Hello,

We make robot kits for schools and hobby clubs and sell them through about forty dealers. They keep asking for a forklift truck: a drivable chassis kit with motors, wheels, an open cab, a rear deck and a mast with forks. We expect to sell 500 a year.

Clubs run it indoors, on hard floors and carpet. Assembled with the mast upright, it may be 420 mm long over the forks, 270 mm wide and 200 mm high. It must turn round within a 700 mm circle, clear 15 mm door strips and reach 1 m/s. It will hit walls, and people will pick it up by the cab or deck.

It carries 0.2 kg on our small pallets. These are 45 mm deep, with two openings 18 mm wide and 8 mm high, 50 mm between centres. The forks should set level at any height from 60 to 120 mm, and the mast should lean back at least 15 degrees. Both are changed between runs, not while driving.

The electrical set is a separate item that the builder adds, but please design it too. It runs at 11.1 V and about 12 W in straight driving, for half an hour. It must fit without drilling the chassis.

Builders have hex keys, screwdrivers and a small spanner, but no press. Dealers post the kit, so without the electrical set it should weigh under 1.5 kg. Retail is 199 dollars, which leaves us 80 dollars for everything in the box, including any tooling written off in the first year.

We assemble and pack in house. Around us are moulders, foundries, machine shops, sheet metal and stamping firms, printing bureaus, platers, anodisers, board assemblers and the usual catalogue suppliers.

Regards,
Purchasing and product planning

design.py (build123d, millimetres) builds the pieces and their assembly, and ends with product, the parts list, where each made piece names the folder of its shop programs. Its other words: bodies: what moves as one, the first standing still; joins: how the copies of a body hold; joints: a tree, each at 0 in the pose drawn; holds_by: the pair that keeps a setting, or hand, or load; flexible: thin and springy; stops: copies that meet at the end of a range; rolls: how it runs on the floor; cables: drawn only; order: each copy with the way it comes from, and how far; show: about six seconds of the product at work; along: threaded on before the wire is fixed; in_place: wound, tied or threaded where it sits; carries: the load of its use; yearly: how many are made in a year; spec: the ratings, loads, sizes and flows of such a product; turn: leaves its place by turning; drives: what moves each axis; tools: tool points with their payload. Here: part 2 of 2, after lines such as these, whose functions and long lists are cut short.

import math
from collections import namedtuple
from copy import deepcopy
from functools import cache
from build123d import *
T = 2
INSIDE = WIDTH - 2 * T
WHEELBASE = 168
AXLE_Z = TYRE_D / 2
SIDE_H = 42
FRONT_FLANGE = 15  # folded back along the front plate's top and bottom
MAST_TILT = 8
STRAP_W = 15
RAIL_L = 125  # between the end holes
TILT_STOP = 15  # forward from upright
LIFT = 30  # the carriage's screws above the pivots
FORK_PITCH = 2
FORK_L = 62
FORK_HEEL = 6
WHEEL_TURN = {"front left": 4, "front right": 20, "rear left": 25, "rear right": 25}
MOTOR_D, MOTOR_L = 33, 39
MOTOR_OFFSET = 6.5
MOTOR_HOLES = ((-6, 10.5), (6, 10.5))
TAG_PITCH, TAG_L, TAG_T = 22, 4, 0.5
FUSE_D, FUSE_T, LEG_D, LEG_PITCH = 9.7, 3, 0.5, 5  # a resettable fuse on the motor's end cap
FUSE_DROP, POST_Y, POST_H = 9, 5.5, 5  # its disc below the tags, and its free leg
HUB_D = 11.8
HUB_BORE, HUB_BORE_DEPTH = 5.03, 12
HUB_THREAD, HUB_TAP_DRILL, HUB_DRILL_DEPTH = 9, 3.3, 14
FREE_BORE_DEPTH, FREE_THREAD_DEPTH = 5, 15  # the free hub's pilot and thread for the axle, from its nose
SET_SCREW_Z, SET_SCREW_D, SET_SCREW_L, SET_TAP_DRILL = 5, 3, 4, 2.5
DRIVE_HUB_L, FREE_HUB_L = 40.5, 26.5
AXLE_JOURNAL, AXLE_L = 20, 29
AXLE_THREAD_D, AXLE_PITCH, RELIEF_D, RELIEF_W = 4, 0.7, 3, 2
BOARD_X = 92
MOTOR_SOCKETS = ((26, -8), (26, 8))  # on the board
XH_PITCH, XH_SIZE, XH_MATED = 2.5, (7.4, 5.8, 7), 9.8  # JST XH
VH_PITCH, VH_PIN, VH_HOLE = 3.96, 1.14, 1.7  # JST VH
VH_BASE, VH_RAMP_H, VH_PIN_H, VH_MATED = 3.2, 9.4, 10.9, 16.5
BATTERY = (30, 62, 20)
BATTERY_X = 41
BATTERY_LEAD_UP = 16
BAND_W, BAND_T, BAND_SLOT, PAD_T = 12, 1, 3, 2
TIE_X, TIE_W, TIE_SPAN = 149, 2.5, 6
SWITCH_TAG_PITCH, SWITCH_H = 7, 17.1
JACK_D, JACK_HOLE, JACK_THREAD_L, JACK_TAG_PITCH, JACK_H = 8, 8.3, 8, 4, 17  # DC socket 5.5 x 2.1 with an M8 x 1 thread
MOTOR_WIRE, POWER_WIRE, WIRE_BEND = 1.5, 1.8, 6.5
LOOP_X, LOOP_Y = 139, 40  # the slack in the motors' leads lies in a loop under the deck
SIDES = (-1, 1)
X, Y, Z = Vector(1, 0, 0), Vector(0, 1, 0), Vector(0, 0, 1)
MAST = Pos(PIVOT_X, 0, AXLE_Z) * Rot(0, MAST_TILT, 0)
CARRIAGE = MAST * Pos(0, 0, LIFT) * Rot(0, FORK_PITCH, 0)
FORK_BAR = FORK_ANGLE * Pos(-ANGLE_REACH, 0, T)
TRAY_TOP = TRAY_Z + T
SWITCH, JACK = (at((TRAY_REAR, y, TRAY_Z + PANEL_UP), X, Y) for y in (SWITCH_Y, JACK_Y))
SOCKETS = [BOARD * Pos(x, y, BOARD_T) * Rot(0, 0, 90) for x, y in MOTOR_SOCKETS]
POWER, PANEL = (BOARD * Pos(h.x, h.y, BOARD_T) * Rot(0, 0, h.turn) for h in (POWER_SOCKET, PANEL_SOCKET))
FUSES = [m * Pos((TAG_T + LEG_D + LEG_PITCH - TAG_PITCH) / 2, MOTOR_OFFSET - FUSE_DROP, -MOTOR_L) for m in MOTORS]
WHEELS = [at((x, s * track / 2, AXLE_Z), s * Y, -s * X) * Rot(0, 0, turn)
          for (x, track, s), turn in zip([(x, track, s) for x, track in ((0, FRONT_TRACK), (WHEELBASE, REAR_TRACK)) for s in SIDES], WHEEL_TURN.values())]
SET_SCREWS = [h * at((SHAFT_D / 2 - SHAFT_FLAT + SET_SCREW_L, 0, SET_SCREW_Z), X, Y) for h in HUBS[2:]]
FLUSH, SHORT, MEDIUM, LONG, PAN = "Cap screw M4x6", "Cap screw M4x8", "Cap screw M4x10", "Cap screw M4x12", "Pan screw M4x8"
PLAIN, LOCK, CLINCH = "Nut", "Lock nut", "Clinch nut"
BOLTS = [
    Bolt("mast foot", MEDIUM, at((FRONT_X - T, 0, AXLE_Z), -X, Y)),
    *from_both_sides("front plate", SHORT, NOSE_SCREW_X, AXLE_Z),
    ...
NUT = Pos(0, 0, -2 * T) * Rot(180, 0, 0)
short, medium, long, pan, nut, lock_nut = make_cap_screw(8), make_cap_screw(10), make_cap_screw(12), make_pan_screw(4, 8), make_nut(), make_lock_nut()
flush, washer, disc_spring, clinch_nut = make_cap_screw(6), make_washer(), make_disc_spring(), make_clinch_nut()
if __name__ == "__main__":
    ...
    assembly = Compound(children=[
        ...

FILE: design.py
        *[b.place * NUT * clinch_nut for b in BOLTS if b.nut == CLINCH],  # Clinch nut
        *[b.place * NUT * Pos(0, 0, b.washer + b.spring) * lock_nut for b in BOLTS if b.nut == LOCK],  # Lock nut
    ])


# ---------------------------------------------------------------- product
def some(piece, *numbers):
    return [f"{piece}-{n}" for n in numbers]


def screws(*groups):
    return [f"{b.screw}-{sum(a.screw == b.screw for a in BOLTS[:k + 1])}" for k, b in enumerate(BOLTS) if b.group in groups]


def nuts(*groups):
    return [f"{b.nut}-{sum(a.nut == b.nut for a in BOLTS[:k + 1])}" for k, b in enumerate(BOLTS) if b.group in groups]


def washers(group):
    return [f"Washer-{k}" for k, b in enumerate((b for b in BOLTS if b.washer), 1) if b.group == group]


def point(place, *xyz):
    return [round(v, 3) for v in (place * Pos(*xyz)).position]


def way(place, direction=Z):
    return [round(v, 5) + 0 for v in (place * Pos(direction)).position - place.position]


def put(copies, direction, travel=40):
    return {"put": [copies] if isinstance(copies, str) else copies, "from": list(direction), "travel": travel}


def bolt_on(group, which=slice(None), aside=None):
    """The steps that put in a group's screws, or some of them, and then run on their nuts. A nut inside the frame comes in along aside."""
    bolts = list(zip((tuple(way(b.place)) for b in BOLTS if b.group == group), screws(group), nuts(group)))[which]
    steps = []
    for out in sorted({w for w, _, _ in bolts}):
        these, back = [n for w, _, n in bolts if w == out], [0 - v for v in out]
        steps.append(put([s for w, s, _ in bolts if w == out], out, 14))
        steps.append({"put": these, "path": [[6.5 * v for v in back], list(aside)]} if aside else put(these, back, 9))
    return steps


def side_steps(k, s):
    """A side plate with its motor and its front axle."""
    return [
        {"group": f"axle {k}", "steps": [
            {"put": [f"Bearing holder-{k}"]},
            put([f"Bearing outer ring-{2 * k}", f"Bearing inner ring-{2 * k}"], -s * Y, 8),
            put(f"Stub axle-{k}", -s * Y, 32),
            put(f"Bearing spacer-{k}", s * Y, 28),
            put([f"Bearing outer ring-{2 * k - 1}", f"Bearing inner ring-{2 * k - 1}"], s * Y, 20),
            put(f"Free hub-{k}", s * Y, 16)]},
        {"group": f"side {k}", "steps": [
            {"put": [f"Side plate-{k}"]},
            put([f"Gear motor-{k}", f"Motor shaft-{k}"], -s * Y, 15),
            put(some("Button screw", 2 * k - 1, 2 * k), s * Y, 10),
            put(f"Motor fuse-{k}", -s * Y, 10),
            put(f"Drive hub-{k}", s * Y, 15),
            put(f"Set screw-{k}", way(SET_SCREWS[k - 1]), 6),
            put(f"@axle {k}", s * Y, 14),
            put(some("Button screw", 2 * k + 3, 2 * k + 4), -s * Y, 10)]},
    ]


def floor_steps(k):
    """Two cross brackets are bolted back to back on the bench, and then to the left side plate."""
    return [
        {"group": f"floor {k}", "steps": [{"put": [f"Cross bracket-{k}"]}, put(f"Cross bracket-{k + 2}", Z), *bolt_on("cab floor", slice(3 * k - 3, 3 * k))]},
        put(f"@floor {k}", Z), *bolt_on("frame", slice(2 * k - 2, 2 * k - 1)),
    ]


def top_steps(name, plate, brackets):
    """The deck or the roof is bolted to its two brackets on the bench."""
    return {"group": name, "steps": [{"put": [plate]}, *[step for k, bracket in enumerate(brackets) for step in (put(bracket, -Z), *bolt_on(name, slice(3 * k, 3 * k + 3)))]]}


def washer_steps(group, spring=None):
    """A screw from each side, with what goes under its nut."""
    stacks = zip(washers(group), *[some(spring, 1, 2)] * bool(spring), nuts(group))
    return [step for s, screw, stack in zip(SIDES, screws(group), stacks) for step in (put(screw, s * Y, 14), *[put(copy, -s * Y, 9) for copy in stack])]


def wheel_steps(k, s):
    return [put([f"Rim-{k}", f"Tyre-{k}"], s * Y, 30), put(f"Wheel screw-{k}", s * Y, 25)]


def tapped(d, pitch, start, end):
    return {"male": False, "d": d, "pitch": pitch, "from": list(start), "to": list(end)}


def threaded(d, pitch, start, end):
    return {**tapped(d, pitch, start, end), "male": True}


def wheel_thread(length):
    return tapped(4, 0.7, (0, 0, length), (0, 0, length - HUB_THREAD))


def made(name, material="aluminium 5052-H32", finish="anodised aluminium", **more):
    return {name: {"folder": name.lower().replace(" ", "_"), "material": material, "finish": finish, **more}}


def wire(d, colour, *points):
    return {"d": d, "finish": f"{colour} plastic", "through": [["frame", [round(v, 2) for v in p], [round(v, 3) + 0 for v in w]] for p, w in points]}


def motor_lead(k, s, pole):
    """From a plug, round a loop toward the side plate, into the gap between the motors, and onto a solder tag or, if it is the red one, the fuse's free leg.
    The shorter lead is 120 mm long, which lets the tray down 90 mm with its plugs in."""
    start = Vector(point(SOCKETS[k], pole * XH_PITCH / 2, 0, XH_MATED))
    tag = Vector(WHEELBASE - s * pole * TAG_PITCH / 2, s * (INSIDE / 2 - MOTOR_L - TAG_L), AXLE_Z + MOTOR_OFFSET)
    rise, half, turn = WIRE_BEND - s * pole * XH_PITCH / 2, (LOOP_X - start.X) / 2, (WHEELBASE - TAG_PITCH / 2 - LOOP_X) / 2
    z, out, lane = start.Z + rise, s * Y, tag.Y - s * turn
    end = tag if pole > 0 else Vector(point(FUSES[k], LEG_PITCH / 2, POST_Y, -POST_H))
    loop = [((start.X, s * LOOP_Y, z), out), ((start.X + half, s * (LOOP_Y + half), z), X), ((LOOP_X, s * LOOP_Y, z), -out), ((LOOP_X, tag.Y, z), -out), ((LOOP_X + turn, lane, z), X)]
    onward = [((end.X - turn, lane, z), X)] * (end.X > LOOP_X + 2 * turn + 1)
    return wire(MOTOR_WIRE, "red" if pole < 0 else "black", (start, Z), (start + (out + Z) * rise, out), *loop, *onward, (end, out))


def battery_lead(pole):
    """From the pack's end, over its stop, in an arch to its plug."""
    plug, end = Vector(point(POWER, pole * VH_PITCH / 2, 0, VH_MATED)), Vector(BATTERY_X + pole * VH_PITCH, BATTERY[1] / 2, TRAY_TOP + PAD_T + BATTERY_LEAD_UP)
    side = end + (Y + Z) * (WIRE_BEND + 1)
    top = Vector((plug.X + side.X) / 2, (plug.Y + side.Y) / 2, plug.Z + 2 * WIRE_BEND)
    return wire(POWER_WIRE, "red" if pole < 0 else "black", (end, Y), (side, Z), (top, Vector(plug.X - side.X, plug.Y - side.Y).normalized()), (plug, -Z))


SWITCH_TAGS = [Vector(point(SWITCH, s * SWITCH_TAG_PITCH / 2, 0, -SWITCH_H)) for s in SIDES]
JACK_SLEEVE, JACK_PIN = (Vector(point(JACK, 0, s * JACK_TAG_PITCH / 2, -JACK_H)) for s in SIDES)


def panel_lead(pole, colour, tag):
    """Over the board, between the motor plugs, under the cable tie and up to a tag."""
    start, lane = Vector(point(PANEL, pole * VH_PITCH, 0, VH_MATED)), pole * TIE_SPAN / 3
    over = start + (X + Z) * (WIRE_BEND + (1 + pole) * POWER_WIRE)
    return wire(POWER_WIRE, colour, (start, Z), (over, X), ((BOARD_X + MOTOR_SOCKETS[0][0], lane, start.Z), X), ((TIE_X, lane, TRAY_TOP + POWER_WIRE / 2), X), (tag, X))


def charging_link():
    """From the switch's live tag to the charging socket's pin."""
    start = SWITCH_TAGS[1] + Z * POWER_WIRE
    return wire(POWER_WIRE, "red", (start, -X), ((start + JACK_PIN) / 2 - X * 2 * WIRE_BEND, Y), (JACK_PIN, X))


MOTOR = "gear motor 33GB-520, 12 V DC 350 rpm, spur gearbox 18.7:1, 0.5 A running, 1.8 A stalled"
WHEEL = "model car wheel 79 x 36 with a 12 mm hexagon, its rubber tyre glued to its ABS rim"
BEARING = "flanged ball bearing MF105ZZ 5 x 10 x 4"
HUB_COPIES = [*some("Free hub", 1, 2), *some("Drive hub", 1, 2)]
WHEEL_NAMES = [f"{name} wheel" for name in WHEEL_TURN]
ON_AXLE = [[f"Stub axle-{k}", f"Bearing spacer-{k}", *some("Bearing inner ring", 2 * k - 1, 2 * k)] for k in (1, 2)] + [[f"Motor shaft-{k}", f"Set screw-{k}"] for k in (1, 2)]
LIFT_RANGE = [STRAP_W - LIFT, RAIL_L - STRAP_W - LIFT]
SWIVEL = 30  # either way from square to the rails
SWIVEL_RANGE = [-SWIVEL - FORK_PITCH, SWIVEL - FORK_PITCH]
TILT_RANGE = [-TILT_STOP - MAST_TILT, 15.5]  # from the rails' heels on the front plate to the rails on the cab's front bracket
CONNECTORS = (("Motor", 1), ("Motor", 2), ("Power", 1), ("Panel", 1))
LEFT, RIGHT = slice(0, None, 2), slice(1, None, 2)

product = {
    "name": "Aluminium forklift robot kit",
    "yearly": 500,
    "pieces": {
        **made("Side plate"), **made("Front plate"), **made("Cross bracket"), **made("Cab side"), **made("Roof"), **made("Deck support"), **made("Deck"),
        **made("Mast bracket"), **made("Mast rail"), **made("Fork bar"), **made("Fork"), **made("Tray"),
        **made("Fork angle", "stainless steel 304", "stainless steel"),
        **made("Free hub", "brass C360", "brass", threads=[wheel_thread(FREE_HUB_L), tapped(AXLE_THREAD_D, AXLE_PITCH, (0, 0, FREE_BORE_DEPTH), (0, 0, FREE_THREAD_DEPTH))]),
        **made("Drive hub", "brass C360", "brass", threads=[wheel_thread(DRIVE_HUB_L), tapped(SET_SCREW_D, 0.5, (HUB_D / 2, 0, SET_SCREW_Z), (HUB_BORE / 2, 0, SET_SCREW_Z))]),
        **made("Bearing holder", "aluminium 6061-T6", "aluminium"),
        **made("Bearing spacer", "brass C360", "brass"),
        **made("Stub axle", "stainless steel 303", "stainless steel", threads=[threaded(AXLE_THREAD_D, AXLE_PITCH, (0, 0, AXLE_L), (0, 0, AXLE_JOURNAL + RELIEF_W))]),
        **made("Driver board", "FR4", "green plastic"),
        "Rim": {"bought": WHEEL, "finish": "#c8161d paint", "material": "ABS", "grams": 14},
        "Tyre": {"bought": WHEEL, "finish": "black rubber", "material": "rubber NR", "grams": 41},
        "Gear motor": {"bought": MOTOR, "finish": "#6e6e72 paint", "material": "steel", "grams": 87, "threads": [tapped(3, 0.5, (x, y, 0), (x, y, -5)) for x, y in MOTOR_HOLES]},
        "Motor shaft": {"bought": MOTOR, "finish": "steel", "material": "steel", "grams": 3},
        "Motor fuse": {"bought": "resettable fuse MF-R065, radial PTC, holds 0.65 A, trips from 1.3 A", "finish": "#c9a227 plastic", "material": "epoxy", "grams": 0.4},
        "Bearing outer ring": {"bought": BEARING, "finish": "steel", "material": "steel", "grams": 0.9},
        "Bearing inner ring": {"bought": BEARING, "finish": "steel", "material": "steel", "grams": 0.5},
        "Disc spring": {"bought": "disc spring DIN 2093 A8, 8 x 4.2 x 0.4", "finish": "stainless steel", "material": "stainless spring steel 301", "grams": 0.1, "flexible": True},
        "Battery": {"bought": "lithium polymer battery pack 3S 11.1 V 850 mAh with protection board, cell balancer and thermistor built in", "finish": "#b4b6ba plastic", "material": "PVC", "grams": 72},
        "Battery pad": {"bought": "self-adhesive foam strip 30 x 90 x 2", "finish": "black rubber", "material": "foam", "grams": 0.7},
        "Battery band": {"bought": "hook-and-loop strap 12 x 150", "finish": "black fabric", "material": "fabric", "grams": 1, "flexible": True},
        "Cable tie": {"bought": "cable tie 2.5 x 100", "finish": "black plastic", "material": "PA6", "grams": 0.2, "flexible": True},
        "Main switch": {"bought": "snap-in rocker switch KCD1, 6 A", "finish": "black plastic", "material": "PA6", "grams": 4},
        "Charging socket": {"bought": "DC panel socket 5.5 x 2.1, 5 A", "finish": "steel", "material": "brass", "grams": 3, "threads": [threaded(JACK_D, 1, (0, 0, 0), (0, 0, -JACK_THREAD_L))]},
        "Motor socket": {"bought": "JST XH header B2B-XH-A, 3 A", "finish": "white plastic", "material": "PA6", "grams": 0.3},
        "Motor plug": {"bought": "JST XH plug XHP-2, 3 A", "finish": "white plastic", "material": "PA6", "grams": 0.3},
        "Power socket": {"bought": "JST VH header B2P-VH, 10 A", "finish": "white plastic", "material": "PA6", "grams": 0.8},
        "Power plug": {"bought": "JST VH plug VHR-2N, 10 A", "finish": "white plastic", "material": "PA6", "grams": 0.8},
        "Panel socket": {"bought": "JST VH header B3P-VH, 10 A", "finish": "white plastic", "material": "PA6", "grams": 1.1},
        "Panel plug": {"bought": "JST VH plug VHR-3N, 10 A", "finish": "white plastic", "material": "PA6", "grams": 1.1},
        **{name: {"bought": standard, "finish": "stainless steel"} for name, standard in {
            FLUSH: "ISO4762 M4x6", SHORT: "ISO4762 M4x8", MEDIUM: "ISO4762 M4x10", LONG: "ISO4762 M4x12", PAN: "ISO7045 M4x8", "Wheel screw": "ISO7045 M4x8 with nylon patch", "Board screw": "ISO7045 M3x6",
            PLAIN: "ISO4032 M4", LOCK: "ISO10511 M4", CLINCH: "CLINCH M4", "Washer": "ISO7089 M4", "Standoff": "STANDOFF M3x8", "Jack nut": "ISO4035 M8x1"}.items()},
        "Button screw": {"bought": "ISO7380 M3x6", "finish": "blackened steel"},
        "Set screw": {"bought": "ISO4026 M3x4", "finish": "blackened steel"},
    },
    "bodies": {
        "frame": ["Side plate-1"],
        "mast": [*some("Mast rail", 1, 2), "Mast bracket-2", *screws("mast top"), *nuts("mast top")],
        "carriage": ["Mast bracket-3", "Fork angle-1", "Fork bar-1", *some("Fork", 1, 2), *washers("clamp"), *screws("clamp", "fork angle", "fork bar", "forks"), *nuts("clamp", "fork angle", "fork bar", "forks")],
        **{name: [f"Rim-{k}", f"Tyre-{k}", f"Wheel screw-{k}", HUB_COPIES[k - 1], *ON_AXLE[k - 1]] for k, name in enumerate(WHEEL_NAMES, 1)},
    },
    # The set screws, stub axles (0.6 N m) and M3 button screws go in with medium threadlocker, which cures before the wheels go on; it is not listed as a join
    # No threadlocker comes near the ABS rims: the wheel screws have a dry nylon patch, and take 0.3 N m over its drag, which is 375 N and 10 MPa under the head
    "joins": [
        *[[f"Tyre-{k}", f"Rim-{k}", "glue"] for k in (1, 2, 3, 4)],
        *[[f"Motor fuse-{k}", f"Gear motor-{k}", "glue"] for k in (1, 2)],  # on a dab of silicone, with one leg soldered to the tag
        *[[f"{kind} socket-{k}", "Driver board-1", "solder"] for kind, k in CONNECTORS],
        *[[f"{kind} plug-{k}", f"{kind} socket-{k}", "press"] for kind, k in CONNECTORS],  # keyed plugs that latch
        *[[f"{fastener}-{k}", "Tray-1", "press"] for fastener in (CLINCH, "Standoff") for k in (1, 2, 3, 4)],  # clinched: the sheet flows into a groove
        ["Main switch-1", "Tray-1", "snap"],
        ["Battery pad-1", "Tray-1", "glue"], ["Cable tie-1", "Tray-1", "tie"],
        ["Battery band-1", "Tray-1", "tie"], ["Battery band-1", "Battery-1", "tie"],  # closed by hook and loop
    ],
    "joints": [
        *[{"name": name, "type": "hinge", "on": "frame", "moves": name, "at": point(w, 0, 0, 0), "axis": [0, -1, 0]} for name, w in zip(WHEEL_NAMES, WHEELS)],
        # Each lock nut is run down until its disc spring is flat, and backed off 30 degrees: 210 N, and the mast slips at 0.9 N m, almost four times what the payload asks
        # and about half of what bends the foot bracket. After 0.04 mm of bedding and wear the springs still give 160 N and 0.7 N m.
        {"name": "mast tilt", "type": "hinge", "on": "frame", "moves": "mast", "at": point(MAST, 0, 0, 0), "axis": [0, 1, 0], "range": TILT_RANGE, "holds_by": ["Mast rail-1", "Mast bracket-1"]},
        # The carriage hangs on one screw in each slot, so it both slides and swivels; 2 N m on the nuts holds 1000 N and 3.5 N m
        {"name": "fork lift", "type": "turn-slide", "on": "mast", "moves": "carriage", "at": point(CARRIAGE, 0, 0, 0), "axis": way(MAST), "about": [0, 1, 0],
         "range": {"slide": LIFT_RANGE, "turn": SWIVEL_RANGE}, "holds_by": ["Mast rail-1", "Mast bracket-3"]},
    ],
    "stops": [
        {"joint": "fork lift.slide", "at": LIFT_RANGE[0], "between": ["Mast bracket-3", "Mast bracket-1"]},
        {"joint": "fork lift.slide", "at": LIFT_RANGE[1], "between": ["Mast bracket-3", "Mast bracket-2"]},
        {"joint": "mast tilt", "at": TILT_RANGE[0], "between": ["Mast rail-1", "Front plate-1"]},
        {"joint": "mast tilt", "at": TILT_RANGE[1], "between": ["Mast rail-1", "Cross bracket-7"]},
    ],
    # At 12 V; the torques are estimates for this class of motor, and 350 rpm is 2100 degrees a second. It steers by the wheels' difference, about the front axle.
    # The peak is what the bridges' 0.8 A gives. Turning on the spot scrubs the rear tyres: 0.09 N m at a friction of 0.7, and 0.12 N m at 1, a short-time load.
    "drives": [{"joint": name, "by": [f"Gear motor-{k}", f"Motor shaft-{k}"], "rated": 0.1, "peak": 0.17, "speed": 2100, "brake": False} for k, name in enumerate(WHEEL_NAMES[2:], 1)],
    "rolls": {"along": [-1, 0, 0], "wheels": [[name, f"Tyre-{k}"] for k, name in enumerate(WHEEL_NAMES, 1)]},
    "tools": [{"on": "Fork-1", "at": point(FORK_BAR, FORK_HEEL - FORK_L / 2, 0, 2 * T), "payload_kg": 0.2}],
    "carries": [{"on": some("Fork", 1, 2), "newtons": 2}],
    # The kit comes without electrics other than its motors; tray, pack, switch and board are what its builder adds.
    # Rail 11.1 V (12.6 V full), 1.8 A peak: Battery-1, 18 AWG to J1, fuse F1 5 A, J2 and 18 AWG to the main switch and back.
    # The switch is the stop: it cuts both drives. It faces out of the open tail, between the side plates, and a push on its raised half switches off.
    # Charging, with the pack in place and the switch off: a 12.6 V 0.8 A lithium charger in the charging socket, pin to the switch's live tag and so through F1, sleeve to J2.
    # Rail 3.3 V, 0.5 A: converter U3, for the controller and radio U4, whose program the builder writes and loads through J5, with the tray let down.
    # Left motor: H-bridge U1 (3.6 A, limited to 0.8 A), J3, two leads of 22 AWG, and in the red one Motor fuse-1, which holds the motor's rated 0.5 A on the warm end cap and cuts a blocked motor off if its bridge fails.
    # Right motor: U2, J4, Motor fuse-2, the same. No brakes, encoders, sensors or fans.
    "cables": [
        *[motor_lead(k, s, pole) for k, s in enumerate(SIDES) for pole in SIDES],
        *[battery_lead(pole) for pole in SIDES],
        panel_lead(-1, "red", SWITCH_TAGS[0]), panel_lead(0, "red", SWITCH_TAGS[1]), panel_lead(1, "black", JACK_SLEEVE), charging_link(),
    ],
    "order": [
        *side_steps(1, -1),
        {"put": ["@side 1"]},
        *floor_steps(1), *floor_steps(2),
        *side_steps(2, 1),
        put("@side 2", Y, 50), *bolt_on("frame", RIGHT, -Z * SIDE_H),
        {"group": "nose", "steps": [{"put": ["Front plate-1"]}, put("Mast bracket-1", -X), *bolt_on("mast foot")]},
        put("@nose", -X), *bolt_on("front plate", aside=X * FRONT_FLANGE),
        top_steps("deck", "Deck-1", some("Deck support", 1, 2)),
        put("@deck", Z, 50), *bolt_on("supports", aside=-Z * SIDE_H),
        put("Cab side-1", -Y), *bolt_on("cab sides", LEFT),
        put("Cab side-2", Y), *bolt_on("cab sides", RIGHT),
        put("Cross bracket-7", -X), *bolt_on("dash"),
        top_steps("roof", "Roof-1", some("Cross bracket", 5, 6)),
        put("@roof", Z), *bolt_on("roof brackets"),
        {"group": "mast", "steps": [{"put": ["Mast bracket-2"]}, *[step for k, side in enumerate((LEFT, RIGHT), 1) for step in (put(f"Mast rail-{k}", way(MAST, -X)), *bolt_on("mast top", side))]]},
        put("@mast", -X), *washer_steps("pivot", "Disc spring"),
        {"group": "forks", "steps": [
            {"put": ["Mast bracket-3"]},
            put("Fork angle-1", way(CARRIAGE, -X)), *bolt_on("fork angle"),
            put("Fork bar-1", way(CARRIAGE)), *bolt_on("fork bar"),
            put(some("Fork", 1, 2), way(CARRIAGE)), *bolt_on("forks")]},
        put("@forks", way(CARRIAGE, -X)), *washer_steps("clamp"),
        {"group": "board", "steps": [{"put": ["Driver board-1"]}, put([f"{kind} socket-{k}" for kind, k in CONNECTORS], Z, 10)]},
        # The tray is fitted out on the bench; the motors' leads reach it as it lies under the truck
        {"group": "tray", "steps": [
            {"put": ["Tray-1"]},
            put(nuts("tray")[LEFT], Y, 10), put(nuts("tray")[RIGHT], -Y, 10),
            put(some("Standoff", 1, 2, 3, 4), -Z, 10),
            put("Charging socket-1", X, 20), put("Jack nut-1", -X, 20),
            put("Main switch-1", X, 20),
            put("Battery pad-1", Z, 25),
            put("@board", Z, 30),
            put(some("Board screw", 1, 2, 3, 4), Z, 25),
            put("Panel plug-1", Z, 15),
            {"put": ["Cable tie-1"], "in_place": "tied"},
            put("Battery-1", Z, 25),
            {"put": ["Battery band-1"], "in_place": "tied"},
            put(["Power plug-1", *some("Motor plug", 1, 2)], Z, 15)]},
        put("@tray", -Z, 50), put(screws("tray")[LEFT], -Y, 14), put(screws("tray")[RIGHT], Y, 14),
        *[step for k, s in enumerate(2 * SIDES, 1) for step in wheel_steps(k, s)],
    ],
    # Only the wheels are driven: a hand tilts the mast, and moves the forks with their nuts slackened
    "show": [
        {"move": {"mast tilt": -MAST_TILT, "fork lift.slide": LIFT_RANGE[0] + 1, "fork lift.turn": -FORK_PITCH}, "seconds": 1},
        {"move": {"roll": 150}, "seconds": 1.5},
        {"move": {"fork lift.slide": LIFT_RANGE[1] - 2, "mast tilt": 5}, "seconds": 1.5},
        {"move": {"roll": 0}, "seconds": 1.5},
        {"move": {"fork lift.slide": 0, "fork lift.turn": 0, "mast tilt": 0}, "seconds": 1},
    ],
    "spec": {"grams": 1280, "volts": 11.1, "watts": 12},
}
